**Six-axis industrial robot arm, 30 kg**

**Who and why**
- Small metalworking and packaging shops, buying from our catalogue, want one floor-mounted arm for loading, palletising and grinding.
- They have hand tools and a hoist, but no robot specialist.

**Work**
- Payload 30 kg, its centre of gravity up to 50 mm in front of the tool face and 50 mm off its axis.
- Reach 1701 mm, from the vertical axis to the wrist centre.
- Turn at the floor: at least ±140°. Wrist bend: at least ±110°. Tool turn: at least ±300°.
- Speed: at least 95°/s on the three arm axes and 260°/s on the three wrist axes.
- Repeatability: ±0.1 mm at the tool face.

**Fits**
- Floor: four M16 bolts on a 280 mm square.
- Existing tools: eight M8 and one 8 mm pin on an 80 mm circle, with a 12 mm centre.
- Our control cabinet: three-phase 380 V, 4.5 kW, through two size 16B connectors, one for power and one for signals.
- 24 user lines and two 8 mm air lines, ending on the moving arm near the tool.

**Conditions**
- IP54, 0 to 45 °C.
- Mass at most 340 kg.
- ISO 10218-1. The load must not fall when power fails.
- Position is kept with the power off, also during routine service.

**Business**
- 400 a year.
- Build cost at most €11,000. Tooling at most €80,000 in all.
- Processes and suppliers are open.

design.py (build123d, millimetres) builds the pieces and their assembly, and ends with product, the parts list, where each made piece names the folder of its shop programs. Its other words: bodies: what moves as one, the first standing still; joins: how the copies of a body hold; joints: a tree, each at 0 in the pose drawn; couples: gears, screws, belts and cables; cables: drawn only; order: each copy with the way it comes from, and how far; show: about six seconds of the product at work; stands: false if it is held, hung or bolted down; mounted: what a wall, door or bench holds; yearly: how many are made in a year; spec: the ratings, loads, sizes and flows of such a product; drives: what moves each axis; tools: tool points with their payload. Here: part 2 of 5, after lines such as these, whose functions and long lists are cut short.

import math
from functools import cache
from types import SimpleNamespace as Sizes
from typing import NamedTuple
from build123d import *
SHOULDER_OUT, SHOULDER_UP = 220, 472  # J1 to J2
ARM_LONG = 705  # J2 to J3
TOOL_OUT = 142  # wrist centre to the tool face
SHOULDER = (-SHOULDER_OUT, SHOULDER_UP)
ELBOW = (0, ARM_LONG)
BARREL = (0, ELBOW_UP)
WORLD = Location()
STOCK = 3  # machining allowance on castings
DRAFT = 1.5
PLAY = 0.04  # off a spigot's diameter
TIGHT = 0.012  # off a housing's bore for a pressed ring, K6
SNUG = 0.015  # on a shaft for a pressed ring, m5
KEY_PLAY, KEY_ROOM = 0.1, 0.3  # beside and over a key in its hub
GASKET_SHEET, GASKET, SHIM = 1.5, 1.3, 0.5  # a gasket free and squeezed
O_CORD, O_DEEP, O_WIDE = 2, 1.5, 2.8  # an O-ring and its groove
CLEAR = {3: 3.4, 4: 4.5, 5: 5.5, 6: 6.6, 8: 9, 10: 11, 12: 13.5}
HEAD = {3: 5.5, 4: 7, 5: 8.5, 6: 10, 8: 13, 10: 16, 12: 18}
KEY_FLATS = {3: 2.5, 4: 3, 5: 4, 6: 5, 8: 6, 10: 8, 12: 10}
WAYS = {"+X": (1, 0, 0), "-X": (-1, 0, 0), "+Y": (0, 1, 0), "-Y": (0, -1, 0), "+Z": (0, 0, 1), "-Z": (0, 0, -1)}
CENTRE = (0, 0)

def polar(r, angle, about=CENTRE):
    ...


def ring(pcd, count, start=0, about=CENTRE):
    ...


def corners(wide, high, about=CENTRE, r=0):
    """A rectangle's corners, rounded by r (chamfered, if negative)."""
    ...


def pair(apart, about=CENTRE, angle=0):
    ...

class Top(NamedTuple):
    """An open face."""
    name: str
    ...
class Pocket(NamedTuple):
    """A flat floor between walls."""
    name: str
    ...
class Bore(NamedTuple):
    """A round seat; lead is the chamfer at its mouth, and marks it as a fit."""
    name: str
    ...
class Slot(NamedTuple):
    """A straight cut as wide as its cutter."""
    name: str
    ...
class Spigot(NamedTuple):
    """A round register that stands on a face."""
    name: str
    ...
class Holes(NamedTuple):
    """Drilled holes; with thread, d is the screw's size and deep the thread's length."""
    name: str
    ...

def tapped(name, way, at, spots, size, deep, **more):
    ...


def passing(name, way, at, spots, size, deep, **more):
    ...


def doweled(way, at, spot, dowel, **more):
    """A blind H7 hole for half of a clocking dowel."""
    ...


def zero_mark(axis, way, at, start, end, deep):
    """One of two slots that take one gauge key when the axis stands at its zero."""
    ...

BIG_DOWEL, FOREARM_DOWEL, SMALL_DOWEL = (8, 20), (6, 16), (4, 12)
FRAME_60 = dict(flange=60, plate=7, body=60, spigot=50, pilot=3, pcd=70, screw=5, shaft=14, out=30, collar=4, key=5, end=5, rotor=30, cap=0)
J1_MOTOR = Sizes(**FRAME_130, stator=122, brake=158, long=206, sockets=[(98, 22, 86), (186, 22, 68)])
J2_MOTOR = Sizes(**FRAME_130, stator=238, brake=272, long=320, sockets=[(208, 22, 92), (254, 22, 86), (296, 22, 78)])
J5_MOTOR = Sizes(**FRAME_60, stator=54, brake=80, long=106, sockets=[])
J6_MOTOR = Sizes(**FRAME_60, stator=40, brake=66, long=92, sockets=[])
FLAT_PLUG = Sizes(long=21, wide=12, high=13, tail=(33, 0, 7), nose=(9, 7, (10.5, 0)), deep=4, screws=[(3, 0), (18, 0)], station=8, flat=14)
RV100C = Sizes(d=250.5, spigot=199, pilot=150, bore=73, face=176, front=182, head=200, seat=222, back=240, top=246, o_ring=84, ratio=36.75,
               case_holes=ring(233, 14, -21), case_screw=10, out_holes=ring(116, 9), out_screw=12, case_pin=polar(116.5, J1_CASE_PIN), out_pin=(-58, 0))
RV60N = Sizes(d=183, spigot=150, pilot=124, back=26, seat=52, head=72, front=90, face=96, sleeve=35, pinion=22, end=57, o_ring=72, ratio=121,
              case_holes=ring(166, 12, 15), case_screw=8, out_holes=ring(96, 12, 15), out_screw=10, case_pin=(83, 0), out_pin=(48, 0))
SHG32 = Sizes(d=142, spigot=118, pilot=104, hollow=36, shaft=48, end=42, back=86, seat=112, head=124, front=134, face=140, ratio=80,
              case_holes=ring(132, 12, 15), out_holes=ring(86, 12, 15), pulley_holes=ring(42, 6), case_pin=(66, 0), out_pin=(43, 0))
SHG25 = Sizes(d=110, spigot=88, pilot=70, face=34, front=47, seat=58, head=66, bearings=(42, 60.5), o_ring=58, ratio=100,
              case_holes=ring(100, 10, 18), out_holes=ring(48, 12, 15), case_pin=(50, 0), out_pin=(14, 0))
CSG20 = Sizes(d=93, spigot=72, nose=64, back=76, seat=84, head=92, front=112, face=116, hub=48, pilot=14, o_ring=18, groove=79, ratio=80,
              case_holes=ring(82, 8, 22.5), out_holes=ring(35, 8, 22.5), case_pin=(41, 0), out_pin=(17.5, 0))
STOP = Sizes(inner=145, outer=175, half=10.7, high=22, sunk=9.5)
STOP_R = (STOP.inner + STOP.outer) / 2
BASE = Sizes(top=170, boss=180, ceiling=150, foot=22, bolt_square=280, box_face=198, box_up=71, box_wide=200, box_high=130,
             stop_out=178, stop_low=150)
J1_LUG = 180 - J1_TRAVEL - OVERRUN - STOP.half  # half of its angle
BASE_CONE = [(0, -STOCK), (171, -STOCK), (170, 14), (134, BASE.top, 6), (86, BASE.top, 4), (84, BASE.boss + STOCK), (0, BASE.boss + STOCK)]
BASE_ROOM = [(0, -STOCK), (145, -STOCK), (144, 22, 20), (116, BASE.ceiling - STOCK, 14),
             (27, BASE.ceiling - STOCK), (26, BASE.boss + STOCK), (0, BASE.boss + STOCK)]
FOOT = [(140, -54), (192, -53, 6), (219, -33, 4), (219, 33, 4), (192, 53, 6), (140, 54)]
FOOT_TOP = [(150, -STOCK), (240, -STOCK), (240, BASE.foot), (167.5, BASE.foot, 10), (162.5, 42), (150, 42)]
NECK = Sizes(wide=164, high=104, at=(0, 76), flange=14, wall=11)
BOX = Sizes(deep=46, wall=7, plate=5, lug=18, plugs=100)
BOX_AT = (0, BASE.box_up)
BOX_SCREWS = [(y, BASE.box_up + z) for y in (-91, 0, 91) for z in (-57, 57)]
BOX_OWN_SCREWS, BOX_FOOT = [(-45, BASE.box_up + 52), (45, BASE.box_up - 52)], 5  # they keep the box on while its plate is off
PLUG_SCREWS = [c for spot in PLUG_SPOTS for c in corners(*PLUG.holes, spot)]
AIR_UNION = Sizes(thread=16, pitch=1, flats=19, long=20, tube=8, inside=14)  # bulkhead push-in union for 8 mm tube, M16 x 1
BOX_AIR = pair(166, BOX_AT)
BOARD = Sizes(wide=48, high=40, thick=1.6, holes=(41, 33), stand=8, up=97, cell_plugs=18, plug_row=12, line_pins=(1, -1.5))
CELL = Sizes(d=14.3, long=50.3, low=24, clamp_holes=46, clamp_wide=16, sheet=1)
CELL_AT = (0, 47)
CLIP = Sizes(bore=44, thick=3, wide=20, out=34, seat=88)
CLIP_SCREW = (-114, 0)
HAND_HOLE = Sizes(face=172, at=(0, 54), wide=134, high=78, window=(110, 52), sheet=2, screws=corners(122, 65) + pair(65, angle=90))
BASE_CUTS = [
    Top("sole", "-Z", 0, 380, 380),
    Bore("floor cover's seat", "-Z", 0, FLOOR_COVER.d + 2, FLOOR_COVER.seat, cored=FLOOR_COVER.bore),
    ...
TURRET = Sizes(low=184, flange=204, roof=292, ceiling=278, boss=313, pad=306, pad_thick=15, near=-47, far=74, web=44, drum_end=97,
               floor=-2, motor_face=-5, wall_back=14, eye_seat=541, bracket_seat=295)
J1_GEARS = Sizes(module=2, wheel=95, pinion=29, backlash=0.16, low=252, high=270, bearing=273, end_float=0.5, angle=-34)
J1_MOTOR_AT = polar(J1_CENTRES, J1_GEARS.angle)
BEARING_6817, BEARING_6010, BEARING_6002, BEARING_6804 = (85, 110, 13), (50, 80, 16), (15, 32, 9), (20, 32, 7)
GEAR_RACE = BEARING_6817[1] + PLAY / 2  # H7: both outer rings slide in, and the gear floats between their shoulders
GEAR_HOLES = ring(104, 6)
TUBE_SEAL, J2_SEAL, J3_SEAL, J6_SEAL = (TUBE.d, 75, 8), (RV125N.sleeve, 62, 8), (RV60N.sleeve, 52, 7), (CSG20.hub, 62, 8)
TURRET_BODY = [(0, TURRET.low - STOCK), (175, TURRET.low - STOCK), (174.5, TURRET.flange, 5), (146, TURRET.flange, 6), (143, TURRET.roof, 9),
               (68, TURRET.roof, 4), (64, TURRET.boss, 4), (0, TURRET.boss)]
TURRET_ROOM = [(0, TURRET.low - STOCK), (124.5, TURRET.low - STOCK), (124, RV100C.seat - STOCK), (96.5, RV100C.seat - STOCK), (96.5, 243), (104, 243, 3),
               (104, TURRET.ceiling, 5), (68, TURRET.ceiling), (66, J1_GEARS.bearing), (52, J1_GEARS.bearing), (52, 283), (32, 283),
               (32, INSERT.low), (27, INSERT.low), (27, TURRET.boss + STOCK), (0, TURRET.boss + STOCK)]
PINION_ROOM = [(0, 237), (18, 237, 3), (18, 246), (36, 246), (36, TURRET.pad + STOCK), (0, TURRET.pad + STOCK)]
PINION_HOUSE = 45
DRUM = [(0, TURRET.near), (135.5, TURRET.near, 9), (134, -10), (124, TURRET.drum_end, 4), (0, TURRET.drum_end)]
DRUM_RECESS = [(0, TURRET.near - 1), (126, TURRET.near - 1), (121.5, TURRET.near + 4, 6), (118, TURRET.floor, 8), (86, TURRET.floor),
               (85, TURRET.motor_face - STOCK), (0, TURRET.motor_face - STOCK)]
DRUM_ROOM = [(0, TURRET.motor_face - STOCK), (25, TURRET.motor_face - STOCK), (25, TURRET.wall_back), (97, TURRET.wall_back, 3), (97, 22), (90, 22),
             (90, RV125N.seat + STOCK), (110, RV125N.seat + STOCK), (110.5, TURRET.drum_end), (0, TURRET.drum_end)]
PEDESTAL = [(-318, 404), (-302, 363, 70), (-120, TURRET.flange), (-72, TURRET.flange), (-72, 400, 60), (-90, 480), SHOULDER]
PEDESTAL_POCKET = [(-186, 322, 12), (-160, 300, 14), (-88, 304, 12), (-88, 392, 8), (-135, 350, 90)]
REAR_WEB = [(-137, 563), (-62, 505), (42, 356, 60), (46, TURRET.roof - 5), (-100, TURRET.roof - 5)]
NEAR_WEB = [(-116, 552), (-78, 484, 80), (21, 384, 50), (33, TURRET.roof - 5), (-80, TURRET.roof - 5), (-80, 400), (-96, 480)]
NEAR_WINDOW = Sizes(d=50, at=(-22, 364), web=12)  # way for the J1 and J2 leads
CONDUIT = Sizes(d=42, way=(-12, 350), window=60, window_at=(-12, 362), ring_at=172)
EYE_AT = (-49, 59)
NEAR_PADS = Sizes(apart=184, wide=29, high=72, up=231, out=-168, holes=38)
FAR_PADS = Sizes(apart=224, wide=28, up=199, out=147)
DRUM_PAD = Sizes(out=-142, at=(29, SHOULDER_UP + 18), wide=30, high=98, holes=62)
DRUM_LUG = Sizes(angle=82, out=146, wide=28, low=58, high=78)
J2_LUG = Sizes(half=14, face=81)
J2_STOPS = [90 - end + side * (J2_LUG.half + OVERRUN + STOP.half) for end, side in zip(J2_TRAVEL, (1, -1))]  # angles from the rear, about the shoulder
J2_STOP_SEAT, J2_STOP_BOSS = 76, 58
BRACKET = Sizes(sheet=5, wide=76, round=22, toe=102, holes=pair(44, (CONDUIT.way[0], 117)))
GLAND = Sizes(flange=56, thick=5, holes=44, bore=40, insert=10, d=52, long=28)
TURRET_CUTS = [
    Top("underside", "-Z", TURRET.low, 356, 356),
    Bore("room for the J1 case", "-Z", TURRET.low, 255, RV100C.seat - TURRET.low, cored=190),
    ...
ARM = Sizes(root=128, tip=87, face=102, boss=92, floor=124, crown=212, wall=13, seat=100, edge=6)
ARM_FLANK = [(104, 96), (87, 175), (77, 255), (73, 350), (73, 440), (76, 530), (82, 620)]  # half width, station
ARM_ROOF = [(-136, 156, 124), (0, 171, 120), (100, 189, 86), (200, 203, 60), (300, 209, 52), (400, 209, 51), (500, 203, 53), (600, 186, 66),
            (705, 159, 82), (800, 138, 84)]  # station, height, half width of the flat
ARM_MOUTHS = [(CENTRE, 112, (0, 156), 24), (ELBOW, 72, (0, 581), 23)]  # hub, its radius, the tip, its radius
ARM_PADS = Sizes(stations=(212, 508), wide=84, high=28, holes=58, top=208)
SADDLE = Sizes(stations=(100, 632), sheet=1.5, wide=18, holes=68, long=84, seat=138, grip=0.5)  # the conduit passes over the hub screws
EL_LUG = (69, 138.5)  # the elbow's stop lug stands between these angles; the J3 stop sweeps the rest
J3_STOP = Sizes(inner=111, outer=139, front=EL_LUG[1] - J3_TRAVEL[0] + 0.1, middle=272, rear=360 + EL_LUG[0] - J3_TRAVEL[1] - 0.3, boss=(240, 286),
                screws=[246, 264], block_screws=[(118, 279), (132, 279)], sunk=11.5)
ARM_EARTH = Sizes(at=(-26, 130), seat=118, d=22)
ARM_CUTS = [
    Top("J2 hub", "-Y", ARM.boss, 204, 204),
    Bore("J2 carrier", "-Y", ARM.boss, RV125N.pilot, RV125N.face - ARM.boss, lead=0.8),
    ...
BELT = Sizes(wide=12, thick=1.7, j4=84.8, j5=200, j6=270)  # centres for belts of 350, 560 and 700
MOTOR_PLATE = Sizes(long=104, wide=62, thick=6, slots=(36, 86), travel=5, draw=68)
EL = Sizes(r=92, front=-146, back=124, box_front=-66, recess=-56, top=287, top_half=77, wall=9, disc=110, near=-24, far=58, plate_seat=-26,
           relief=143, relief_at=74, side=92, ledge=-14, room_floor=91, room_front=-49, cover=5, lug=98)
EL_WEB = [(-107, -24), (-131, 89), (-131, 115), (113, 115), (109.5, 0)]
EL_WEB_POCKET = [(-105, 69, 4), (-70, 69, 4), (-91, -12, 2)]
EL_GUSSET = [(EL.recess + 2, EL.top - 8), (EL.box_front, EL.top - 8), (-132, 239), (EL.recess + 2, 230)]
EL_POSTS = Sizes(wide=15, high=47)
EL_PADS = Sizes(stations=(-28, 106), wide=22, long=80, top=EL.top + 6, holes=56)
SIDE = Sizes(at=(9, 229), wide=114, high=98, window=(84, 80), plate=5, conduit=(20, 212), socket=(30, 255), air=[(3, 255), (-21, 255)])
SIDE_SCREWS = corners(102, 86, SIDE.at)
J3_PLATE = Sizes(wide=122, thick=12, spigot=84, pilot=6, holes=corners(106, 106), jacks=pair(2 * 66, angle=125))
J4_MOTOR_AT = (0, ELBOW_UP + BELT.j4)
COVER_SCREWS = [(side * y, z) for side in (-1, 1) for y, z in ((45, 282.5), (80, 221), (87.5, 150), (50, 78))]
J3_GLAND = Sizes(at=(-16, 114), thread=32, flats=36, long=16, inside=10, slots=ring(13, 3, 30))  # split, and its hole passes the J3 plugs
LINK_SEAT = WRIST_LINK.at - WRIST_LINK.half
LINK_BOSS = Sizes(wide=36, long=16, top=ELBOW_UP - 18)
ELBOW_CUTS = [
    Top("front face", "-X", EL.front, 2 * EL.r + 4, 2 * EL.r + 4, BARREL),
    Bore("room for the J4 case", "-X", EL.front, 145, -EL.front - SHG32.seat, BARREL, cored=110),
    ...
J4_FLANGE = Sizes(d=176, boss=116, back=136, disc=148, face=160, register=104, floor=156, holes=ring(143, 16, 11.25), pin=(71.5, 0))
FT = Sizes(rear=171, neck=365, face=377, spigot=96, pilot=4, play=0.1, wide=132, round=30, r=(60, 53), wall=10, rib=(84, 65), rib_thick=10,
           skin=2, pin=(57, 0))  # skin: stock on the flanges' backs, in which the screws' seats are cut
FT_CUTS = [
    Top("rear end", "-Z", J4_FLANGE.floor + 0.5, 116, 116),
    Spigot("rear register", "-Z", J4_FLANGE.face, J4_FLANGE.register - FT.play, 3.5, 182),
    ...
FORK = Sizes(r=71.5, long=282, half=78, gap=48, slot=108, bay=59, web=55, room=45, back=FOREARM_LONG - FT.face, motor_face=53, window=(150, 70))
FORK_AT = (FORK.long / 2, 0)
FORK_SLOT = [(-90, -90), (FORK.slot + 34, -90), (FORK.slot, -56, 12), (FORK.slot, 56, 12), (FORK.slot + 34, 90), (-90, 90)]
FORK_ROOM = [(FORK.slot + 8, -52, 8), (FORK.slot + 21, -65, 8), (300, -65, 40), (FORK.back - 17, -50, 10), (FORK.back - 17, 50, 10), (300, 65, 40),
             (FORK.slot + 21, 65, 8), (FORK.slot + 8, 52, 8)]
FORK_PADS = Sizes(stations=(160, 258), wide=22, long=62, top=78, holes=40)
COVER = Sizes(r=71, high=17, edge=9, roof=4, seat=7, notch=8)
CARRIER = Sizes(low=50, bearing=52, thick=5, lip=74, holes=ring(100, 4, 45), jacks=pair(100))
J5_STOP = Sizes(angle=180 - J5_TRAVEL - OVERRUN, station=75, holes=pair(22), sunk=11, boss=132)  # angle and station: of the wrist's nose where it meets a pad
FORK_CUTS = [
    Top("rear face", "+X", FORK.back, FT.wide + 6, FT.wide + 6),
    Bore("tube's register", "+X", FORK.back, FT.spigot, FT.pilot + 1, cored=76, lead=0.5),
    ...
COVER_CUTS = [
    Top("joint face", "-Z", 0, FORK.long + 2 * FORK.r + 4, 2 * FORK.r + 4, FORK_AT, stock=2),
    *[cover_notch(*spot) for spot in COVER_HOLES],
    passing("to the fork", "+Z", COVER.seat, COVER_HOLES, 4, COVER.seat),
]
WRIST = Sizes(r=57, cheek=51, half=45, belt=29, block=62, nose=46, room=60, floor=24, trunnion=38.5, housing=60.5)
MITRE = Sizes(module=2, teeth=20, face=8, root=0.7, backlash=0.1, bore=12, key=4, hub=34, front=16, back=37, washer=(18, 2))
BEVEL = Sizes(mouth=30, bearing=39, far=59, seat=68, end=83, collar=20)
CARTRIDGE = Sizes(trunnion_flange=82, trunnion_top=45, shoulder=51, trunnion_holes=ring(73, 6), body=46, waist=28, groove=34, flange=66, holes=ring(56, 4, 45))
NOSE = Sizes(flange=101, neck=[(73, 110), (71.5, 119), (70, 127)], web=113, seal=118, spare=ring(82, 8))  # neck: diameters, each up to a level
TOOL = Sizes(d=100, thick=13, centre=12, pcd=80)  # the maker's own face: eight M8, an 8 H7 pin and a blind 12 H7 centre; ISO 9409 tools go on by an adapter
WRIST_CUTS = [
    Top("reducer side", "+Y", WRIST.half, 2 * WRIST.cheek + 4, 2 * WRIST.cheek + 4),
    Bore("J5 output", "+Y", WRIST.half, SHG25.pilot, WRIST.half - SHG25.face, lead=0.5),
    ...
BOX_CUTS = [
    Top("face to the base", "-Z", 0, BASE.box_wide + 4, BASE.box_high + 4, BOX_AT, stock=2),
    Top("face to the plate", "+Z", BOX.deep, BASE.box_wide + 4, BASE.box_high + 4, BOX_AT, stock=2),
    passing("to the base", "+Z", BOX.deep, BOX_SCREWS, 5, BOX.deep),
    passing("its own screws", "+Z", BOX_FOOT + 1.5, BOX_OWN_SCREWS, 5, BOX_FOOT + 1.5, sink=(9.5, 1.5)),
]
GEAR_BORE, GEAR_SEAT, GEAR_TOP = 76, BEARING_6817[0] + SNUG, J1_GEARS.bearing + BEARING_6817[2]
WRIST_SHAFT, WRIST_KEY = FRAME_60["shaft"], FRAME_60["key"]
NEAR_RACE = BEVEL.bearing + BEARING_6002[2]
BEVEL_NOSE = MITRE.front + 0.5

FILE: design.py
BEVEL_TURNED = [(0, BEVEL_NOSE), (MITRE.bore / 2 - 0.01, BEVEL_NOSE, -0.4), (MITRE.bore / 2 - 0.01, MITRE.back), (BEVEL.collar / 2, MITRE.back), (BEVEL.collar / 2, BEVEL.bearing),
                (BEARING_6002[0] / 2, BEVEL.bearing), (BEARING_6002[0] / 2, BEVEL.seat - 0.5), (WRIST_SHAFT / 2 - 0.01, BEVEL.seat - 0.5),
                (WRIST_SHAFT / 2 - 0.01, BEVEL.end, -0.4), (0, BEVEL.end)]
BEVEL_KEY, MITRE_KEY = (WRIST_SHAFT, WRIST_KEY, BEVEL.seat + 0.2, BEVEL.end - 1.5), (MITRE.bore, MITRE.key, MITRE.back - 17, MITRE.back - 3)
BEVEL_CUTS = [tapped("gear's screw", "-Z", BEVEL_NOSE, [CENTRE], 4, 9), tapped("end screw", "+Z", BEVEL.end, [CENTRE], 5, 11)]
RACE = BEARING_6002[1] - TIGHT
RACES = [(RACE / 2, BEVEL.seat, -0.5), (RACE / 2, BEVEL.far), (CARTRIDGE.waist / 2, BEVEL.far, -0.5), (CARTRIDGE.waist / 2, NEAR_RACE), (RACE / 2, NEAR_RACE),
         (RACE / 2, BEVEL.bearing, -0.5), (MITRE.hub / 2 + 1.5, BEVEL.bearing), (MITRE.hub / 2 + 1.5, BEVEL.mouth, -0.5)]
RACE_SEATS = [{"d": RACE, "from": z, "to": z + BEARING_6002[2], "inside": True} for z in (BEVEL.bearing, BEVEL.far)]
TRUNNION_SEAT, CARRIER_SEAT = BEARING_6010[0] - SNUG, BEARING_6010[1] - SNUG  # g6, so that the bearing slides, and M6
CARRIER_TURNED = [(CARRIER.lip / 2, CARRIER.low), ((SHG25.spigot - PLAY) / 2, CARRIER.low, -0.5), ((SHG25.spigot - PLAY) / 2, SHG25.seat), (SHG25.d / 2, SHG25.seat, -0.5),
                  (SHG25.d / 2, SHG25.seat + CARRIER.thick, -0.5), (SHG25.spigot / 2, SHG25.seat + CARRIER.thick), (SHG25.spigot / 2, BEVEL.seat, -0.5),
                  (CARRIER_SEAT / 2, BEVEL.seat, -0.5), (CARRIER_SEAT / 2, CARRIER.bearing), (CARRIER.lip / 2, CARRIER.bearing)]
CARRIER_CUTS = [passing("to the fork", "+Z", SHG25.seat + CARRIER.thick, CARRIER.holes, 5, CARRIER.thick),
                tapped("jacking holes", "+Z", SHG25.seat + CARRIER.thick, CARRIER.jacks, 5, CARRIER.thick, through=True)]
TRUNNION_TURNED = [((WRIST.room - PLAY) / 2, BEVEL.mouth, -0.5), ((WRIST.room - PLAY) / 2, WRIST.trunnion + SHIM), (CARTRIDGE.trunnion_flange / 2, WRIST.trunnion + SHIM),
                   (CARTRIDGE.trunnion_flange / 2, CARTRIDGE.trunnion_top, -0.5), (28, CARTRIDGE.trunnion_top), (28, CARTRIDGE.shoulder), (TRUNNION_SEAT / 2, CARTRIDGE.shoulder),
                   (TRUNNION_SEAT / 2, BEVEL.seat, -0.8), *RACES]
TRUNNION_GROOVE = (WRIST.room - round(2 * O_DEEP), CARTRIDGE.groove - O_WIDE / 2, CARTRIDGE.groove + O_WIDE / 2)  # diameter, from, to
TRUNNION_CUTS = [passing("to the wrist body", "-Z", WRIST.trunnion + SHIM, CARTRIDGE.trunnion_holes, 4, CARTRIDGE.trunnion_top - WRIST.trunnion - SHIM)]
HOUSING_TURNED = [((CARTRIDGE.body - PLAY) / 2, BEVEL.mouth, -0.5), ((CARTRIDGE.body - PLAY) / 2, WRIST.housing + SHIM), (CARTRIDGE.flange / 2, WRIST.housing + SHIM),
                  (CARTRIDGE.flange / 2, BEVEL.seat, -0.5), *RACES]
HOUSING_CUTS = [passing("to the wrist body", "+Z", BEVEL.seat, CARTRIDGE.holes, 4, BEVEL.seat - WRIST.housing - SHIM)]
NOSE_NECK = [(d / 2, z) for (d, end), (_, start) in zip(NOSE.neck, [(0, NOSE.flange), *NOSE.neck]) for z in (start, end)]
NOSE_TURNED = [(CSG20.nose / 2, CSG20.head, -0.5), (WRIST.nose, CSG20.head, -0.5), (WRIST.nose, NOSE.flange, -1), *NOSE_NECK[:-1], (*NOSE_NECK[-1], -1),
               (J6_SEAL[1] / 2, NOSE.neck[-1][1], -0.8), (J6_SEAL[1] / 2, NOSE.seal), (27, NOSE.seal), (27, NOSE.web), (CSG20.nose / 2, NOSE.web)]
NOSE_CUTS = [passing("to the wrist body", "-Z", CSG20.head, CSG20.case_holes, 5, NOSE.flange - CSG20.head),
             tapped("jacking holes", "-Z", CSG20.head, NOSE.spare, 5, NOSE.flange - CSG20.head, through=True)]
TOOL_TURNED = [(0, CSG20.face - 3), ((CSG20.pilot - PLAY) / 2, CSG20.face - 3, -0.5), ((CSG20.pilot - PLAY) / 2, CSG20.face), (CSG20.hub / 2, CSG20.face, -1),
               (CSG20.hub / 2, TOOL_OUT - TOOL.thick), (TOOL.d / 2, TOOL_OUT - TOOL.thick, -0.8), (TOOL.d / 2, TOOL_OUT, -0.8), (0, TOOL_OUT)]
TOOL_CUTS = [passing("to the reducer", "+Z", TOOL_OUT, CSG20.out_holes, 5, TOOL_OUT - CSG20.face, sink=(9.5, 6)),
             tapped("tool screws", "+Z", TOOL_OUT, ring(TOOL.pcd, 8, 22.5), 8, TOOL.thick, through=True),
             Holes("tool pin", "+Z", TOOL_OUT, [(0, TOOL.pcd / 2)], 8, TOOL.thick, through=True, ream=True),
             Holes("tool centre", "+Z", TOOL_OUT, [CENTRE], TOOL.centre, 10, ream=True),
             zero_mark("J6", "+Z", TOOL_OUT - TOOL.thick - 0.5, (0, -TOOL.d / 2 - 5), (0, -TOOL.d / 2 - 0.5), TOOL.thick + 0.5),
             doweled("-Z", CSG20.face, CSG20.out_pin, SMALL_DOWEL)]

# Holes that are drilled and tapped in laser-cut plates
BOARD_HOLES = corners(*BOARD.holes, (0, BOARD.up))
CLAMP_HOLES = pair(CELL.clamp_holes, CELL_AT)
CONNECTOR_PLATE_CUTS = [Holes("air unions", "+Z", BOX.plate, BOX_AIR, AIR_UNION.thread, BOX.plate, AIR_UNION.pitch, through=True),
                        tapped("plug housings", "+Z", BOX.plate, PLUG_SCREWS, 4, BOX.plate, through=True),
                        tapped("board and cell clamp", "+Z", BOX.plate, BOARD_HOLES + CLAMP_HOLES, 3, BOX.plate, through=True),
                        passing("to the base", "+Z", BOX.plate, BOX_SCREWS, 5, BOX.plate)]
USER_PLATE_CUTS = [tapped("conduit gland", "+Z", SIDE.plate, corners(GLAND.holes, GLAND.holes, SIDE.conduit), 4, SIDE.plate, through=True),
                   Holes("user socket", "+Z", SIDE.plate, [SIDE.socket], 20, SIDE.plate, 1, through=True),
                   Holes("air unions", "+Z", SIDE.plate, SIDE.air, AIR_UNION.thread, SIDE.plate, AIR_UNION.pitch, through=True),
                   passing("to the elbow", "+Z", SIDE.plate, SIDE_SCREWS, 4, SIDE.plate)]
ELBOW_COVER_CUTS = [Holes("cable gland", "+Z", EL.cover, [J3_GLAND.at], J3_GLAND.thread, EL.cover, 1.5, through=True),
                    passing("to the elbow", "+Z", EL.cover, COVER_SCREWS, 4, EL.cover)]
MOTOR_PLATE_CUTS = [tapped("motor", "+Z", MOTOR_PLATE.thick, ring(FRAME_60["pcd"], 4, 45), 5, MOTOR_PLATE.thick, through=True),
                    tapped("draw screws", "-X", -MOTOR_PLATE.wide / 2, pair(MOTOR_PLATE.draw, (0, MOTOR_PLATE.thick / 2)), 3, 12)]
BRACKET_CUTS = [tapped("conduit gland", "+Y", CONDUIT.ring_at, corners(GLAND.holes, GLAND.holes, CONDUIT.way), 4, BRACKET.sheet, through=True)]


# ================================================================ Sketching
def point(way, at, spot=CENTRE):
    u, v = spot[:2]
    return Vector({"X": (at, u, v), "Y": (u, at, v), "Z": (u, v, at)}[way[1]])


def seat(way, at=0, spot=CENTRE):
    """A place on a face, with its z along way."""
    return Plane(point(way, at, spot), x_dir=(0, 1, 0) if way[1] == "X" else (1, 0, 0), z_dir=WAYS[way]).location


def shape(outline, place):
    """A face through corners (u, v); a third number rounds the corner, or chamfers it if negative."""
    turns = []
    for before, corner, after in zip(outline[-1:] + outline[:-1], outline, outline[1:] + outline[:1]):
        p, r = place(corner), corner[2] if len(corner) > 2 else 0
        a, b = (place(before) - p).normalized(), (place(after) - p).normalized()
        half = math.radians(a.get_angle(b)) / 2
        back = r / math.tan(half) if r > 0 else -r
        turns.append((p + a * back, p + (a + b).normalized() * (r / math.sin(half) - r) if r > 0 else None, p + b * back))
    edges = []
    for (start, middle, end), (following, _, _) in zip(turns, turns[1:] + turns[:1]):
        if (end - start).length > 1e-6:
            edges.append(Edge.make_line(start, end) if middle is None else Edge.make_three_point_arc(start, middle, end))
        if (following - end).length > 1e-6:
            edges.append(Edge.make_line(end, following))
    return Face(Wire(edges))


def sketch(outline, way="+Z", at=0):
    """An outline laid on a level, facing way."""
    face = shape(outline, lambda c: point(way, at, c))
    return face if face.normal_at().dot(Vector(WAYS[way])) > 0 else -face


def disc(d, way="+Z", at=0, spot=CENTRE):
    return Face(Wire.make_circle(d / 2, Plane(seat(way, at, spot))))


def oval(wide, high, about=CENTRE):
    return corners(wide, high, about, min(wide, high) / 2)


def sector(inner, outer, start, end, way="+Z", at=0, about=CENTRE):
    arcs = [[point(way, at, polar(r, a, about)) for a in (start, (start + end) / 2, end)] for r in (inner, outer)]
    face = Face(Wire([*(Edge.make_three_point_arc(*arc) for arc in arcs), *(Edge.make_line(arcs[0][k], arcs[1][k]) for k in (0, 2))]))
    return face if face.normal_at().dot(Vector(WAYS[way])) > 0 else -face


def teardrop(a, ra, b, rb, way, at):
    """Two circles and their tangents."""
    heading = math.degrees(math.atan2(b[1] - a[1], b[0] - a[0]))
    spread = math.degrees(math.acos((ra - rb) / math.dist(a, b)))
    big = [point(way, at, polar(ra, heading + t, a)) for t in (spread, 180, -spread)]
    small = [point(way, at, polar(rb, heading + t, b)) for t in (-spread, 0, spread)]
    face = Face(Wire([Edge.make_three_point_arc(*big), Edge.make_line(big[2], small[0]), Edge.make_three_point_arc(*small), Edge.make_line(small[2], big[0])]))
    return face if face.normal_at().dot(Vector(WAYS[way])) > 0 else -face


def spin(profile, way="+Z", spot=CENTRE, mode=Mode.ADD):
    """Revolves a half section of (radius, level) about an axis."""
    revolve(shape(profile, lambda c: point(way, c[1], (spot[0] + c[0], spot[1]))), Axis(point(way, 0, spot), WAYS[way]), mode=mode)


def steps(*rows, bore=0):
    """The half section of a stepped round: rows of (diameter, from, to)."""
    return [(bore / 2, rows[0][1]), *((d / 2, z) for d, *levels in rows for z in levels), (bore / 2, rows[-1][2])]


def cutters(cut):
    """What a machined feature takes away."""
    if isinstance(cut, (Top, Pocket)):
        area = corners(cut.wide, cut.high, cut.spot, getattr(cut, "r", 0))
        return [Solid.extrude(sketch(area, cut.way, cut.at), Vector(WAYS[cut.way]) * (cut.stock + 0.5))]
    if isinstance(cut, Slot):
        return [Solid.extrude(teardrop(cut.start, cut.wide / 2, cut.end, cut.wide / 2, cut.way, cut.at), Vector(WAYS[cut.way]) * (cut.stock + 0.5))]
    r = cut.d / 2
    if isinstance(cut, Bore):
        mouth = [(r, -cut.lead), (r + cut.lead + 0.5, 0.5)] if cut.lead else [(r, 0.5)]
        profile, spots = [(0, 0.5), (0, -cut.deep), (r, -cut.deep), *mouth], [cut.spot]
    elif isinstance(cut, Spigot):
        profile, spots = [(r, 0), (cut.outer / 2, 0), (cut.outer / 2, cut.high + 1), (r - cut.lead - 1, cut.high + 1), (r, cut.high - cut.lead)], [CENTRE]
    else:
        tip = cut.drilled + cut.drill / 2 * math.tan(math.radians(20))
        core = [(r, -cut.deep), (cut.drill / 2, -cut.deep)] if cut.thread and not cut.through else []
        wall = [*core, (cut.drill / 2 if core else r, -cut.drilled), (0, -tip)]
        mouth = [(cut.sink[0] / 2, 0.5), (cut.sink[0] / 2, -cut.sink[1]), (r, -cut.sink[1])] if cut.sink else [(r, 0.5)]
        profile, spots = [(0, 0.5), *mouth, *wall], cut.spots
    tool = Solid.revolve(shape(profile, lambda c: Vector(c[0], 0, c[1])), 360, Axis.Z)
    return [seat(cut.way, cut.at, spot) * tool for spot in spots]


def machine(cuts):
    for cut in cuts:
        add(cutters(cut), mode=Mode.SUBTRACT)


def drill(spots, d, start, end):
    """Plain holes along z, in bought parts and sheet."""
    extrude([disc(d, at=start, spot=spot) for spot in spots], end - start, mode=Mode.SUBTRACT)


def dowel_hole(spot, dowel, face, into):
    """Half of a dowel's length, in a bought part."""
    drill([spot], dowel[0], *sorted((face, face + into * (dowel[1] / 2 + 0.5))))


def blend(part, radius, low=-math.inf, high=math.inf):
    """Fillets the seam that the last feature made, between two heights."""
    fillet([edge for edge in part.edges(Select.NEW) if low < edge.center().Z < high], radius)


# ================================================================ Castings: each has an outer body, a cored room and its machining
def base_foot():
    with BuildPart() as foot:
        extrude(sketch(FOOT, at=-STOCK), 2 * BASE.foot, taper=2)
        revolve(sketch(FOOT_TOP, "+X"), Axis.Z, mode=Mode.INTERSECT)
    return foot.part


@cache
def base_body():
    with BuildPart() as base:
        revolve(sketch(BASE_CONE, "+X"), Axis.Z)
        # neck and flange for the junction box
        extrude(sketch(corners(NECK.wide, NECK.high, NECK.at, 10), "+X", 80), BASE.box_face - 80)
        blend(base, 7)
        extrude(sketch(corners(BASE.box_wide, BASE.box_high, BOX_AT, 6), "+X", BASE.box_face - NECK.flange), NECK.flange + STOCK)
        # J1 stop
        lug = [polar(126, 180 + J1_LUG), (*polar(BASE.stop_out, 180 + J1_LUG), 2), (*polar(BASE.stop_out, 180 - J1_LUG), 2), polar(126, 180 - J1_LUG)]
        extrude(sketch(lug, at=BASE.stop_low), BASE.boss - BASE.stop_low)
        blend(base, 4, high=BASE.top - 5)
        add([Rot(0, 0, 45 + 90 * k) * base_foot() for k in range(4)])
        # pad round the hand hole
        extrude(sketch(corners(HAND_HOLE.wide, HAND_HOLE.high, HAND_HOLE.at, 6), "+X", -HAND_HOLE.face - STOCK), 60)
    return base.part


@cache
def base_room():
    with BuildPart() as room:
        spin(BASE_ROOM)
        extrude(sketch(corners(NECK.wide - 2 * NECK.wall, NECK.high - 2 * NECK.wall, NECK.at, 12), "+X", 80), BASE.box_face + STOCK - 80)
        extrude(sketch(corners(*HAND_HOLE.window, HAND_HOLE.at, 10), "-X", -100), HAND_HOLE.face + STOCK - 100)
        # post for the harness clip
        extrude(sketch(corners(48, 22, (CLIP_SCREW[0] - 13, 0), 10), at=CLIP.seat - STOCK), BASE.ceiling - CLIP.seat + STOCK, taper=-DRAFT, mode=Mode.SUBTRACT)
    return room.part


def finished(body, room, cuts):
    with BuildPart() as casting:
        add(body)
        add(room, mode=Mode.SUBTRACT)
        machine(cuts)
    return casting.part


def make_base():
    return finished(base_body(), base_room(), BASE_CUTS)


@cache
def turret_body():
    with BuildPart() as turret:
        spin(TURRET_BODY)
        add(pedestal())
        blend(turret, 3)
        # pinion housing and the J1 motor's pad
        extrude(disc(2 * PINION_HOUSE, at=TURRET.flange - 6, spot=J1_MOTOR_AT), TURRET.pad - TURRET.flange)
        blend(turret, 6)
        extrude(sketch(corners(J1_MOTOR.flange, J1_MOTOR.flange, J1_MOTOR_AT, -15), at=TURRET.pad - TURRET.pad_thick), TURRET.pad_thick + STOCK)
        # transport pads
        for x, _ in pair(NEAR_PADS.apart):
            extrude(sketch(oval(NEAR_PADS.wide, NEAR_PADS.high, (x, NEAR_PADS.up)), "+Y", NEAR_PADS.out), 75, taper=-DRAFT)
            blend(turret, 2)
        for spot in pair(FAR_PADS.apart, (0, FAR_PADS.up)):
            extrude(sketch(corners(FAR_PADS.wide, FAR_PADS.wide, spot, 4), "-Y", FAR_PADS.out), 70)
        extrude(sketch(corners(76, 32, (CONDUIT.way[0], 116), 6), at=TURRET.roof - 12), TURRET.bracket_seat + STOCK - TURRET.roof + 12)
        # webs and shoulder drum
        extrude(sketch(REAR_WEB, "+Y", TURRET.web), TURRET.far - TURRET.web)
        extrude(disc(CONDUIT.window, "+Y", TURRET.web, CONDUIT.window_at), TURRET.far - TURRET.web, mode=Mode.SUBTRACT)
        extrude(sketch(NEAR_WEB, "+Y", TURRET.near + 1), NEAR_WINDOW.web)
        extrude(sketch(corners(40, 88, (-56, 4)), at=TURRET.roof - 5), TURRET.boss - TURRET.roof + 5)  # fills the crevice between boss and pedestal
        extrude(disc(NEAR_WINDOW.d, "+Y", TURRET.near, NEAR_WINDOW.at), NEAR_WINDOW.web + 4, mode=Mode.SUBTRACT)
        extrude(disc(29, "+Z", 460, EYE_AT), TURRET.eye_seat + STOCK - 460)
        extrude([disc(J2_STOP_BOSS, "+Y", TURRET.far - 12, polar(STOP_R, a, SHOULDER)) for a in J2_STOPS], J2_STOP_SEAT + STOCK - TURRET.far + 12)
        spin(DRUM, "+Y", SHOULDER)
        spin(DRUM_RECESS, "+Y", SHOULDER, Mode.SUBTRACT)
        # pad on the drum's front, and the lug on its top
        extrude(sketch(oval(DRUM_PAD.wide, DRUM_PAD.high, DRUM_PAD.at), "+X", DRUM_PAD.out - SHOULDER_OUT), 36, taper=-5)
        blend(turret, 4)
        lug = [polar(r, DRUM_LUG.angle + side * math.degrees(DRUM_LUG.wide / 2 / r), SHOULDER) for r, side in ((120, 1.2), (DRUM_LUG.out, 1), (DRUM_LUG.out, -1), (120, -1.2))]
        extrude(sketch([lug[0], (*lug[1], 4), (*lug[2], 4), lug[3]], "+Y", DRUM_LUG.low), DRUM_LUG.high - DRUM_LUG.low)
        blend(turret, 3)
    return turret.part


def pedestal():
    with BuildPart() as block:
        extrude(sketch(PEDESTAL, "+Y", TURRET.near + 1), TURRET.far - TURRET.near - 1)
        fillet([e for e in block.edges().filter_by(Plane.XZ) if e.center().Z < 340 and e.center().X < -150], 8)
        extrude(sketch(PEDESTAL_POCKET, "+Y", TURRET.near), TURRET.web - TURRET.near, taper=DRAFT, mode=Mode.SUBTRACT)
    return block.part


@cache
def turret_room():
    with BuildPart() as room:
        spin(TURRET_ROOM)
        spin(PINION_ROOM, spot=J1_MOTOR_AT)
        spin(DRUM_ROOM, "+Y", SHOULDER)
    return room.part


def make_turret():
    return finished(turret_body(), turret_room(), TURRET_CUTS)


def arm_plan(y, inset):
    """The lower arm seen along its axes: two hubs and the waisted flanks between them."""
    root, tip, edges = ARM.root - inset, ARM.tip - inset, []
    for side in (1, -1):
        start, end = polar(root, 17), polar(tip, -4, ELBOW)
        flank = [start, *((half - inset, z) for half, z in ARM_FLANK), end]
        headings = [polar(1, 107), polar(1, 86)]
        edges.append(Edge.make_spline([(side * x, y, z) for x, z in flank], [Vector(side * x, 0, z) for x, z in headings]))
    edges.append(Edge.make_three_point_arc(edges[0] @ 0, (0, y, -root), edges[1] @ 0))
    edges.append(Edge.make_three_point_arc(edges[0] @ 1, (0, y, ARM_LONG + tip), edges[1] @ 1))
    return Face(Wire(edges))


def arm_beam(wall):
    """The box beam under its bowed, chamfered roof; with wall, the room inside it."""
    with BuildPart() as roof:
        loft([sketch([(half + 95 - wall / 2, top - 95 - wall), (half - wall / 2, top - wall), (wall / 2 - half, top - wall), (wall / 2 - half - 95, top - 95 - wall),
                      (-200, 20), (200, 20)], at=z) for z, top, half in ARM_ROOF])
    with BuildPart() as beam:
        loft([arm_plan(ARM.face + wall, wall), arm_plan(ARM.crown, wall + (ARM.crown - ARM.face) * math.tan(math.radians(DRAFT)))])
        fillet(beam.faces().sort_by(Axis.Y)[0].edges(), ARM.edge)
        add(roof.part, mode=Mode.INTERSECT)
    return beam.part


@cache
def arm_body():
    with BuildPart() as arm:
        add(arm_beam(0))
        # hubs, the J2 stop lug and the seat of the J3 stop
        for hub, d in ((CENTRE, 200), (ELBOW, 148)):
            extrude(disc(d, "-Y", ARM.face + 2, hub), ARM.face + 2 - ARM.boss + STOCK, taper=3)
        loft([sector(STOP.inner - more, STOP.outer + more, 90 - J2_LUG.half - more / 3, 90 + J2_LUG.half + more / 3, "-Y", y) for y, more in ((ARM.face + 1, 0.8), (J2_LUG.face, 0))])
        extrude(sector(J3_STOP.inner, J3_STOP.outer, *J3_STOP.boss, "-Y", ARM.face + 1, ELBOW), ARM.face + 1 - ARM.seat + STOCK)
        for z in ARM_PADS.stations:
            extrude(sketch(oval(ARM_PADS.wide, ARM_PADS.high, (0, z)), "-Y", ARM_PADS.top + STOCK), 14, taper=-3)
    return arm.part


@cache
def arm_room():
    with BuildPart() as room:
        add(arm_beam(ARM.wall))
        for hub, r, tip, tip_r in ARM_MOUTHS:
            extrude(teardrop(hub, r, tip, tip_r, "+Y", ARM.floor), ARM.crown - ARM.floor)
        # thick floors under the hub screws, the saddles, the earth screw and the J3 stop
        floor = ARM.floor + STOCK - ARM.face
        extrude([disc(d, "+Y", ARM.face, hub) for hub, d in ((CENTRE, 160), (ELBOW, 125))], floor, taper=8, mode=Mode.SUBTRACT)
        extrude([sketch(corners(92, 28, (0, z), 8), "+Y", ARM.face) for z in SADDLE.stations], SADDLE.seat + STOCK - ARM.face, taper=5, mode=Mode.SUBTRACT)
        extrude(disc(ARM_EARTH.d + 2, "+Y", ARM.face, ARM_EARTH.at), ARM_EARTH.seat + STOCK - ARM.face, taper=3, mode=Mode.SUBTRACT)
        extrude(sector(J3_STOP.inner, J3_STOP.outer, *J3_STOP.boss, "+Y", ARM.face, ELBOW), 28, mode=Mode.SUBTRACT)
    return room.part


def make_lower_arm():
    return finished(arm_body(), arm_room(), ARM_CUTS)


def box_section(x, inset=0, way="+X"):
    """The motor box that leans in above the elbow's barrel."""
    half, top, (y, z) = EL.top_half - inset, EL.top - inset, polar(EL.r - inset, 6.4, BARREL)
    return sketch([(y, z), (half, top, 13 - inset / 2), (-half, top, 13 - inset / 2), (-y, z)], way, x)


def keyhole(x, inset=0, way="+X"):
    return (box_section(x, inset, way) + disc(2 * (EL.r - inset), way, x, BARREL)).face()

@cache
def elbow_body():
    with BuildPart() as elbow:
        extrude(disc(2 * EL.r, "+X", EL.front - STOCK, BARREL), EL.back - EL.front + 2 * STOCK)
        add(elbow_web())
        blend(elbow, 8)
        extrude(sketch(corners(J3_PLATE.wide + 3, J3_PLATE.wide + 3, r=11), "-Y", EL.near + 1), EL.near - EL.plate_seat + STOCK + 1)
        add(elbow_box())
        extrude(sketch(EL_GUSSET, "+Y", 0), 5, both=True)
        extrude(sketch(EL_WEB_POCKET, "+Y", -EL.r), EL.r + 10, mode=Mode.SUBTRACT)
        # the sweep of the J3 buffer, less the stop lug
        extrude(disc(2 * EL.relief, "+Y", EL.relief_at), EL.r, mode=Mode.SUBTRACT)
        extrude(sector(J3_STOP.inner - 6, EL.relief + 2, EL_LUG[0] - 1, EL_LUG[1] + 1, "+Y", EL.far - 6), EL.lug - EL.far + 6)
        extrude(sketch(corners(SIDE.wide, SIDE.high, SIDE.at, 6), "-Y", EL.side + STOCK), 22, taper=-DRAFT)
        extrude([sketch(corners(EL_PADS.wide, EL_PADS.long, (x, 0), 4), at=EL.top - 1) for x in EL_PADS.stations], EL_PADS.top + STOCK - EL.top + 1)
    return elbow.part


def elbow_web():
    with BuildPart() as web:
        extrude((sketch(EL_WEB, "+Y", EL.near) + disc(2 * EL.disc, "+Y", EL.near)).face(), EL.far - EL.near, dir=WAYS["+Y"])
        fillet(web.edges().filter_by(Plane.XZ), 6)
    return web.part


def elbow_box():
    with BuildPart() as box:
        extrude(box_section(EL.box_front), EL.back + STOCK - EL.box_front)
        extrude(box_section(EL.box_front, EL.wall), EL.recess - EL.box_front, mode=Mode.SUBTRACT)
    return box.part


@cache
def elbow_room():
    with BuildPart() as room:
        extrude(keyhole(EL.room_front, EL.wall), EL.back + STOCK - EL.room_front, dir=WAYS["+X"])
        extrude(disc(2 * (EL.r - EL.wall - 1), "+X", -SHG32.back - 2, BARREL), SHG32.back + EL.room_front + 4)
        # walls against the J3 reducer and the buffer's sweep, posts for the J4 motor plate and the wrist connector
        extrude(sketch(corners(400, 2 * EL.room_floor), "+Y", -EL.r), 2 * EL.r, mode=Mode.SUBTRACT)
        extrude(disc(RV60N.d + 20, "+Y", RV60N.seat - 24), EL.r, mode=Mode.SUBTRACT)
        extrude(disc(2 * (EL.relief + EL.wall), "+Y", EL.relief_at - EL.wall), EL.r, mode=Mode.SUBTRACT)
        extrude([sketch(oval(EL_POSTS.wide, EL_POSTS.high, spot), "+X", EL.room_front) for spot in pair(MOTOR_PLATE.slots[1], J4_MOTOR_AT)], EL.ledge + STOCK - EL.room_front, mode=Mode.SUBTRACT)
        extrude(sketch(corners(LINK_BOSS.wide, 60, (0, LINK_BOSS.top - 30), 6), "+X", LINK_SEAT - LINK_BOSS.long), LINK_BOSS.long + STOCK, mode=Mode.SUBTRACT)
        extrude(sketch(corners(*SIDE.window, SIDE.at, 10), "+Y", 66), EL.side + STOCK - 66)
        spin(steps((139, EL.front - STOCK, -SHG32.seat - STOCK), (112, -SHG32.seat - STOCK, -SHG32.back)), "+X", BARREL)
        spin(steps((78, EL.plate_seat - STOCK, -6), (144, -6, RV60N.seat + STOCK), (180, RV60N.seat + STOCK, EL.r)), "+Y")
    return room.part


def make_elbow_housing():
    return finished(elbow_body(), elbow_room(), ELBOW_CUTS)


@cache
def forearm_tube_body():
    rear_end, front_end = J4_FLANGE.floor + 0.5 - STOCK, FT.face + FT.pilot + STOCK
    with BuildPart() as tube:
        spin([(0, rear_end), (56, rear_end), (56, J4_FLANGE.face - STOCK), (J4_FLANGE.d / 2, J4_FLANGE.face - STOCK), (J4_FLANGE.d / 2, FT.rear + FT.skin, 3),
              (FT.r[0], FT.rear + FT.skin, 3), (FT.r[1], FT.neck), (52, front_end), (0, front_end)])
        extrude(sketch(corners(FT.wide, FT.wide, r=FT.round), at=FT.neck - FT.skin), FT.face + STOCK - FT.neck + FT.skin)
        # four ribs, blended into the tube and thinner at their rounded crests
        flanks = [[(45, 13), (skin - 3, 13), (skin, FT.rib_thick / 2 + 1, 4), (crest, FT.rib_thick / 2 - 0.5, 3)] for skin, crest in zip(FT.r, FT.rib)]
        ribs = [sketch([(u, -v, *r) for u, v, *r in flank] + flank[::-1], at=z) for flank, z in zip(flanks, (FT.rear - 1, FT.neck + 1))]
        for k in range(4):
            loft([rib.rotate(Axis.Z, 90 * k) for rib in ribs])
    return tube.part


@cache
def forearm_tube_room():
    with BuildPart() as room:
        spin([(0, 150), (45, 150), (45, FT.rear - 2), (FT.r[0] - FT.wall, FT.rear + 12, 10), (FT.r[1] - FT.wall, FT.neck - 10, 10), (41, FT.neck), (41, 388), (0, 388)])
    return room.part


def make_forearm_tube():
    return finished(forearm_tube_body(), forearm_tube_room(), FT_CUTS)


def fork_section(wide, high, r, x):
    """A rounded square, drafted toward both covers."""
    crest = high / 2 + wide / 2 * math.tan(math.radians(1.2))
    (a, b, c, e) = corners(wide, high, r=r)
    return sketch([a, (0, -crest), b, c, (0, crest), e], "+X", x)


@cache
def fork_body():
    with BuildPart() as fork:
        for way, side in (("+Y", 1), ("-Y", -1)):
            extrude(sketch(oval(FORK.long + 2 * FORK.r + 3, 2 * FORK.r + 3, FORK_AT), way), FORK.half + STOCK, taper=1.1)
        loft([fork_section(146, 141, 10, FORK.long - 20), fork_section(FT.wide, FT.wide, FT.round, FORK.back + STOCK)])
        # belt bays, with the seats of the J5 reducer and of the bearing carrier
        for way, side in (("-Y", 1), ("+Y", -1)):
            extrude(sketch(oval(FORK.long + 2 * FORK.bay + 1, 2 * FORK.bay + 1, FORK_AT), way, side * (FORK.half + STOCK)), FORK.half + STOCK - FORK.web, taper=DRAFT, mode=Mode.SUBTRACT)
        for way, side in (("+Y", 1), ("-Y", -1)):
            extrude(disc(2 * FORK.bay + 4, way, side * FORK.gap), SHG25.seat + STOCK - FORK.gap, taper=DRAFT)
            extrude([sketch(corners(FORK_PADS.wide + 1, 16, (x, FORK_PADS.top + STOCK - 8)), way) for x in FORK_PADS.stations], FORK_PADS.long / 2, taper=DRAFT)
    return fork.part


@cache
def fork_room():
    with BuildPart() as room:
        extrude([sketch(FORK_SLOT, "+Y", -FORK.gap)], 2 * FORK.gap)
        extrude([sketch(FORK_ROOM, "+Y", -FORK.room)], 2 * FORK.room)
        extrude(sketch(corners(*FORK.window, ((BELT.j5 + BELT.j6) / 2, 0), 6), "+Y", -FORK.web), 2 * FORK.web)
        extrude(disc(80, "+X", FORK.back - 25), 25 + STOCK)
        extrude(disc(82, "+Y", 0), SHG25.seat + STOCK, both=True)
        # boss for the J5 stop's screws
        extrude(sketch(oval(18, 40), "+X", FORK.slot), J5_STOP.boss - FORK.slot, mode=Mode.SUBTRACT)
    return room.part


def make_wrist_fork():
    return finished(fork_body(), fork_room(), FORK_CUTS)


@cache
def cover_body():
    with BuildPart() as cover:
        extrude(sketch(oval(FORK.long + 2 * COVER.r, 2 * COVER.r, FORK_AT), at=-2), COVER.high + 2, taper=3)
        fillet(cover.faces().sort_by(Axis.Z)[-1].edges(), COVER.edge)
    return cover.part


@cache
def cover_room():
    with BuildPart() as room:
        extrude(sketch(oval(FORK.long + 2 * FORK.bay + 2, 2 * FORK.bay + 2, FORK_AT), at=-2), COVER.high - COVER.roof + 2, taper=5)
        fillet(room.faces().sort_by(Axis.Z)[-1].edges(), 4)
    return room.part


def make_wrist_cover():
    return finished(cover_body(), cover_room(), COVER_CUTS)


@cache
def wrist_body():
    end = WRIST.half + STOCK
    with BuildPart() as wrist:
        spin([(0, -end), (WRIST.cheek - 0.5, -end), (WRIST.cheek, -WRIST.belt), (WRIST.r - 0.7, -WRIST.belt, 2), (WRIST.r, 0), (WRIST.r - 0.7, WRIST.belt, 2),
              (WRIST.cheek, WRIST.belt), (WRIST.cheek - 0.5, end), (0, end)], "+Y")
        extrude(sketch(corners(2 * WRIST.half - 2, 2 * WRIST.nose + 2, r=7), "-X", -10), WRIST.block - 10)
        spin(steps((2 * WRIST.nose, -CSG20.seat - STOCK, -WRIST.block + 4)), "+X")
    return wrist.part


@cache
def wrist_room():
    with BuildPart() as room:
        spin(steps((54, -WRIST.half - STOCK, WRIST.floor - STOCK)), "+Y")
        spin(steps((66, -CSG20.seat - STOCK, -WRIST.housing - STOCK), (40, -WRIST.housing - STOCK, 0)), "+X")
    return room.part


def make_wrist_body():
    return finished(wrist_body(), wrist_room(), WRIST_CUTS)


def box_lugs(screws, at):
    return [sketch(corners(BOX.lug, BOX.lug + 2, (y + math.copysign(2, y) * (abs(y) > BOX.plugs / 2), z + math.copysign(2, z - BASE.box_up)), 6), at=at) for y, z in screws]


def box_opening(at, screws=BOX_SCREWS):
    """The room in the junction box, between the lugs for its screws."""
    return (sketch(corners(BASE.box_wide - 2 * BOX.wall, BASE.box_high - 2 * BOX.wall, BOX_AT), at=at) - box_lugs(screws, at)).face()


def box_outline(at):
    return sketch(corners(BASE.box_wide, BASE.box_high, BOX_AT, 6), at=at)


@cache
def box_body():
    with BuildPart() as box:
        extrude(box_outline(-2), BOX.deep + 4, taper=1.1)
    return box.part


@cache
def box_room():
    with BuildPart() as room:
        extrude(box_opening(-2), BOX.deep + 4, dir=WAYS["+Z"])
        extrude(box_lugs(BOX_OWN_SCREWS, -2), BOX_FOOT + 3.5, mode=Mode.SUBTRACT)
    return room.part


def make_junction_box():
    return finished(box_body(), box_room(), BOX_CUTS)


# ================================================================ Bought motors: z runs back from the flange, the sockets point to -y
def motor_section(m, at):
    """The frame, grooved at its corners for the screws."""
    half, notch = m.body / 2, m.pcd / 8 ** 0.5 - HEAD[m.screw] / 2 - 1
    quarter = [(half, 0.55 * half, 2), (0.9 * half, notch, 1), (notch, notch, m.screw / 2), (notch, 0.9 * half, 1), (0.55 * half, half, 2)]
    return sketch([(*tuple(Vector(u, v).rotate(Axis.Z, 90 * k))[:2], r) for k in range(4) for u, v, r in quarter], at=at)


def sockets(m, start, end, wall):
    """The round sockets between two stations, each on its square boss."""
    for z, d, high in m.sockets:
        if start < z < end:
            extrude(sketch(corners(d + 10, d + 6, (0, z), 3), "-Y", -wall + 6), high - wall - 6)
            extrude(disc(d, "-Y", -high + 12, (0, z)), 12)


def flat_plug_seats(m):
    return [seat("-Y", -FLAT_PLUG.flat, (0, m.brake + FLAT_PLUG.station)) * Rot(0, 0, turn) for turn in (0, 180)]


def flat_plug_pins(place=WORLD):
    """The contact nose and the two captive M2 screws under a flat plug."""
    return [place * face for face in (sketch(corners(*FLAT_PLUG.nose)), *(disc(2, spot=spot) for spot in FLAT_PLUG.screws))]


def rotor_rows(m, gap=0):
    """Shaft, journals, magnets, brake disc and encoder hub; with gap, the room that they turn in."""
    front, rear, disc_at = m.plate + 8, m.stator - 10, (m.stator + m.brake) / 2
    return [(m.shaft + 3 + gap / 10, -m.collar, front - gap), (m.rotor + gap, front - gap, rear + gap), (m.shaft + gap / 10, rear + gap, disc_at - 3 - gap),
            (m.rotor + gap, disc_at - 3 - gap, disc_at + 3 + gap), (8 + gap, disc_at + 3 + gap, m.brake + 8 + gap)]


def make_motor(m):
    with BuildPart() as motor:
        extrude(sketch(corners(m.flange, m.flange, r=-m.flange / 9)), m.plate)
        extrude(motor_section(m, m.plate), m.stator - m.plate)
        spin(steps((m.spigot - PLAY, -m.pilot, 0)))
        sockets(m, 0, m.stator, m.body / 2)
        spin(steps(*rotor_rows(m, 1)), mode=Mode.SUBTRACT)
        drill(ring(m.pcd, 4, 45), CLEAR[m.screw], 0, m.plate)
        if m.flange > 100:
            o_ring_groove(m.spigot + 4, 0, 1)
    return motor.part


def make_brake(m):
    with BuildPart() as brake:
        if m is J2_MOTOR:
            spin([(0, m.stator), (53, m.stator), (53, m.brake - 8, -2), (47, m.brake - 8), (47, m.brake), (0, m.brake)])
            extrude(sketch(corners(40, 20, (0, 48), 2), at=m.stator), m.brake - m.stator)  # lid of the brake's terminals
        else:
            extrude(motor_section(m, m.stator), m.brake - m.stator)
        if m.cap:  # heads of the four tie screws
            at, pcd = (m.stator, 112) if m is J2_MOTOR else (m.brake, m.cap + 9)
            extrude([disc(HEAD[4], at=at, spot=spot) for spot in ring(pcd, 4, 45)], 4)
            extrude([sketch(ring(1.15 * KEY_FLATS[4], 6, 0, spot), at=at + 2) for spot in ring(pcd, 4, 45)], 2, mode=Mode.SUBTRACT)
        sockets(m, m.stator, m.brake, 47)
        spin(steps(*rotor_rows(m, 1)), mode=Mode.SUBTRACT)
    return brake.part


def make_encoder(m):
    with BuildPart() as encoder:
        if m.cap:
            spin([(0, m.brake), (m.cap / 2, m.brake), (m.cap / 2 - 0.5, m.long, 3), (0, m.long)])
        else:
            extrude(sketch(corners(2 * FLAT_PLUG.long + 2, 36, (0, 18 - FLAT_PLUG.flat), 2), at=m.brake), m.long - m.brake)
            extrude([pin for place in flat_plug_seats(m) for pin in flat_plug_pins(place)], -FLAT_PLUG.deep - 1, mode=Mode.SUBTRACT)
        sockets(m, m.brake, m.long, m.cap / 2 - 2)
        spin(steps(*rotor_rows(m, 1)), mode=Mode.SUBTRACT)
    return encoder.part


def key_top(shaft, key):
    return shaft / 2 + key / 2 - 0.5


def keyway(shaft, key, start, end):
    """A DIN 6885 keyway on +x, in a hub."""
    deep = key_top(shaft, key) + KEY_ROOM
    extrude(sketch(corners(deep, key + KEY_PLAY, (deep / 2, 0)), at=start), end - start, mode=Mode.SUBTRACT)


def shaft_key(shaft, key, start, end, mode=Mode.ADD):
    extrude(sketch(oval(key, end - start, (0, (start + end) / 2)), "+X", key_top(shaft, key) - key), key, mode=mode)


def make_rotor(m):
    with BuildPart() as rotor:
        spin(steps((m.shaft - PLAY / 2, -m.out, -m.collar), *rotor_rows(m)))
        shaft_key(m.shaft, m.key, -m.out + 1, -m.out + (15 if m.shaft < 15 else 33))
        drill([CENTRE], m.end, -m.out, -m.out + 3 * m.end)
    return rotor.part


def make_angled_plug():
    """MS3108 plug: it screws onto a socket along z, and its cable leaves along +x."""
    with BuildPart() as plug:
        spin([(11, -10), (16, -10, -1), (16, 6, -1), (13, 6), (13, 14), (15.5, 14), (15.5, 38), (0, 38), (0, 0), (11, 0)])
        revolve(disc(31, at=38), Axis((17, 0, 38), (0, 1, 0)), 90)
        spin([(0, 17), (15.5, 17), (15.5, 26), (18, 26), (18, 36), (14, 36), (14, 48, -2), (8.5, 48), (8.5, 78, -1), (0, 78)], "+X", (0, 55))
        extrude(sketch(corners(10, 42, (43, 0), 2), at=49), 12)
    return plug.part


def make_flat_plug(p=FLAT_PLUG):
    with BuildPart() as plug:
        extrude(sketch(corners(p.long - 0.5, p.wide, (p.long / 2 + 0.25, 0), 1)), p.high)
        extrude(disc(p.wide - 1, "+X", p.long, p.tail[1:]), p.tail[0] - p.long)
        extrude(flat_plug_pins(), -p.deep)
    return plug.part


def make_straight_plug(d=22, long=16):
    with BuildPart() as plug:
        spin([(d / 2, -d / 3), (d / 2 + 2.5, -d / 3, -0.5), (d / 2 + 2.5, long / 3, -1), (d / 2 - 1, long / 3), (d / 2 - 1, long, -1), (0, long), (0, 0), (d / 2, 0)])
    return plug.part


# ================================================================ Bought reducers, with z as the level along their axes
def o_ring_groove(bore, face, into):
    spin(steps((bore + 2 * O_WIDE, *sorted((face, face + into * O_DEEP))), bore=bore), mode=Mode.SUBTRACT)


def make_j1_case(r=RV100C):
    with BuildPart() as case:
        spin(steps((r.spigot - PLAY, r.front, r.head), (r.d, r.head, r.seat), (r.spigot - PLAY, r.seat, r.back), bore=r.pilot + 0.1))
        spin(steps((176.1, r.head - 6.05, r.seat + 6.05)), mode=Mode.SUBTRACT)
        o_ring_groove(r.spigot + 5, r.seat, -1)
        drill(r.case_holes, CLEAR[r.case_screw], r.head, r.seat)
        dowel_hole(r.case_pin, BIG_DOWEL, r.seat, -1)
    return case.part


def make_j1_carrier(r=RV100C):
    with BuildPart() as carrier:
        spin(steps((r.pilot - PLAY, r.face, r.head - 6), (176, r.head - 6, r.seat + 6), (r.pilot - PLAY, r.seat + 6, r.top), bore=r.bore))
        spin(steps((100, 212, r.top - BEARING_6817[2]), (GEAR_RACE, r.top - BEARING_6817[2], r.top)), mode=Mode.SUBTRACT)
        o_ring_groove(r.o_ring, r.face, 1)
        drill(r.out_holes, r.out_screw, r.face, r.face + 24)
        dowel_hole(r.out_pin, BIG_DOWEL, r.face, 1)
    return carrier.part


def make_j1_input(r=RV100C):
    with BuildPart() as gear:
        spin(steps((GEAR_SEAT, 213, r.top), (91, r.top, r.top + 1), (118, r.top + 1, J1_GEARS.low), (76 - PLAY, J1_GEARS.low, J1_GEARS.low + 3), bore=66))
        drill(GEAR_HOLES, 5, r.top + 1, J1_GEARS.low)
    return gear.part


def make_rv_case(r):
    with BuildPart() as case:
        spin(steps((r.spigot - PLAY, r.back + 8, r.seat), (r.d, r.seat, r.head), (r.spigot - 2, r.head, r.front), bore=r.pilot + 0.1))
        spin(steps((r.pilot + 12.1, r.seat - 6.05, r.head + 6.05)), mode=Mode.SUBTRACT)
        o_ring_groove(r.spigot, r.seat, 1)
        drill(r.case_holes, CLEAR[r.case_screw], r.seat, r.head)
        dowel_hole(r.case_pin, BIG_DOWEL, r.seat, 1)
    return case.part


def make_rv_carrier(r):
    with BuildPart() as carrier:
        spin(steps((r.pilot - PLAY, r.back, r.seat - 6), (r.pilot + 12, r.seat - 6, r.head + 6), (r.pilot - PLAY, r.head + 6, r.face), bore=r.sleeve + 1))
        o_ring_groove(r.o_ring, r.face, -1)
        drill(r.out_holes, r.out_screw, r.face - 2 * r.out_screw, r.face)
        dowel_hole(r.out_pin, BIG_DOWEL, r.face, -1)
    return carrier.part


def make_rv_input(r, m, face):
    """The input gear, bored for the motor whose flange lies at face."""
    tip, neck = face + m.out, r.end - 18
    with BuildPart() as gear:
        spin(steps((r.sleeve, face + m.collar, neck), (r.pinion, neck, r.end), bore=CLEAR[m.end]))
        drill([CENTRE], m.shaft, face + m.collar, tip + 1)
        keyway(m.shaft, m.key, face + m.collar, tip + 1)
    return gear.part


def make_j4_case(r=SHG32):
    with BuildPart() as case:
        spin(steps((r.spigot - PLAY, r.back, r.seat), (r.d, r.seat, r.head), (120, r.head, r.front), bore=r.shaft + 0.1))
        spin(steps((86, r.back + 7, r.head - 4.05), (112.1, r.head - 4.05, r.front - 3.95), (r.pilot + 0.1, r.front - 3.95, r.front)), mode=Mode.SUBTRACT)
        drill(r.case_holes, CLEAR[5], r.seat, r.head)
        dowel_hole(r.case_pin, SMALL_DOWEL, r.seat, 1)
    return case.part


def make_j4_output(r=SHG32):
    with BuildPart() as cup:
        spin(steps((85, r.back + 8, r.head - 4), (112, r.head - 4, r.front - 4), (r.pilot - PLAY, r.front - 4, r.face), bore=r.shaft + 0.1))
        drill([CENTRE], 81, r.back + 8, r.head - 4)
        drill(r.out_holes, 6, r.face - 14, r.face)
        dowel_hole(r.out_pin, SMALL_DOWEL, r.face, -1)
    return cup.part


def make_j4_input(r=SHG32):
    with BuildPart() as generator:
        spin(steps((r.shaft - PLAY, r.end, r.back + 9), (80, r.back + 9, r.back + 23), (r.shaft - PLAY, r.back + 23, r.front), bore=r.hollow))
        drill(r.pulley_holes, 3, r.end, r.end + 10)
    return generator.part


def make_j5_case(r=SHG25):
    with BuildPart() as case:
        spin(steps((r.spigot - PLAY, r.front, r.seat), (r.d, r.seat, r.head)))
        spin(steps((r.pilot + 0.1, r.front, r.front + 2.95), (80.1, r.front + 2.95, r.front + 8.05), (67, r.front + 8.05, r.head - 3)), mode=Mode.SUBTRACT)
        extrude(disc(42, at=r.bearings[1]), BEARING_6804[2])
        drill([CENTRE], BEARING_6804[1], r.bearings[1], BEVEL.seat)
        drill(r.case_holes, CLEAR[5], r.seat, r.head)
        dowel_hole(r.case_pin, SMALL_DOWEL, r.seat, 1)
    return case.part


def make_j5_output(r=SHG25):
    with BuildPart() as cup:
        spin(steps((r.pilot - PLAY, r.face, r.front + 3), (80, r.front + 3, r.front + 8), (66, r.front + 8, r.head - 4)))
        drill([CENTRE], 63, r.front + 2, r.head)
        drill([CENTRE], BEARING_6804[1], r.bearings[0], r.head)
        drill([CENTRE], 27, r.bearings[0] - 0.5, r.head)
        drill(r.out_holes, 5, r.face, r.face + 10)
        o_ring_groove(r.o_ring, r.face, 1)
        dowel_hole(r.out_pin, SMALL_DOWEL, r.face, 1)
    return cup.part


def make_j5_input(r=SHG25, m=J5_MOTOR):
    with BuildPart() as generator:
        spin(steps((BEARING_6804[0], r.bearings[0], r.front + 4), (62, r.front + 4, r.bearings[1] - 1), (BEARING_6804[0], r.bearings[1] - 1, BEVEL.seat),
                   (m.shaft - PLAY / 2, BEVEL.seat, BEVEL.end)))
        shaft_key(m.shaft, m.key, BEVEL.end - 15, BEVEL.end - 1)
        drill([CENTRE], m.end, BEVEL.end - 15, BEVEL.end)
    return generator.part


def make_j6_case(r=CSG20):
    with BuildPart() as case:
        spin(steps((r.spigot - PLAY, r.back, r.seat), (r.d, r.seat, r.head), (r.nose - PLAY, r.head, r.front), bore=r.hub + 2.1))
        spin(steps((58.1, 99.95, 108.05)), mode=Mode.SUBTRACT)
        spin(steps((r.spigot, r.groove - O_WIDE / 2, r.groove + O_WIDE / 2), bore=r.spigot - 2 * O_DEEP), mode=Mode.SUBTRACT)
        drill(r.case_holes, CLEAR[5], r.seat, r.head)
        dowel_hole(r.case_pin, SMALL_DOWEL, r.seat, 1)
    return case.part


def make_j6_output(r=CSG20):
    with BuildPart() as cup:
        spin(steps((r.hub + 2, r.back + 1, 100), (58, 100, 108), (r.hub + 2, 108, r.face), bore=r.pilot))
        drill([CENTRE], r.hub - 1, r.back + 1, 98)
        drill(r.out_holes, 5, r.face - 12, r.face)
        o_ring_groove(r.o_ring, r.face, -1)
        dowel_hole(r.out_pin, SMALL_DOWEL, r.face, -1)
    return cup.part


def make_j6_input(r=CSG20, m=J6_MOTOR):
    with BuildPart() as generator:
        spin(steps((BEVEL.collar, BEVEL.seat, BEVEL.seat + 1), (26, BEVEL.seat + 1, r.back + 1), (r.hub - 2, r.back + 1, BEVEL.end + 5), bore=CLEAR[m.end]))
        drill([CENTRE], m.shaft, BEVEL.seat, BEVEL.end + 1)
        keyway(m.shaft, m.key, BEVEL.seat, BEVEL.end + 1)
    return generator.part


# ================================================================ Turned and milled pieces
def turned(profile, cuts=()):
    with BuildPart() as piece:
        spin(profile)
        machine(cuts)
    return piece.part
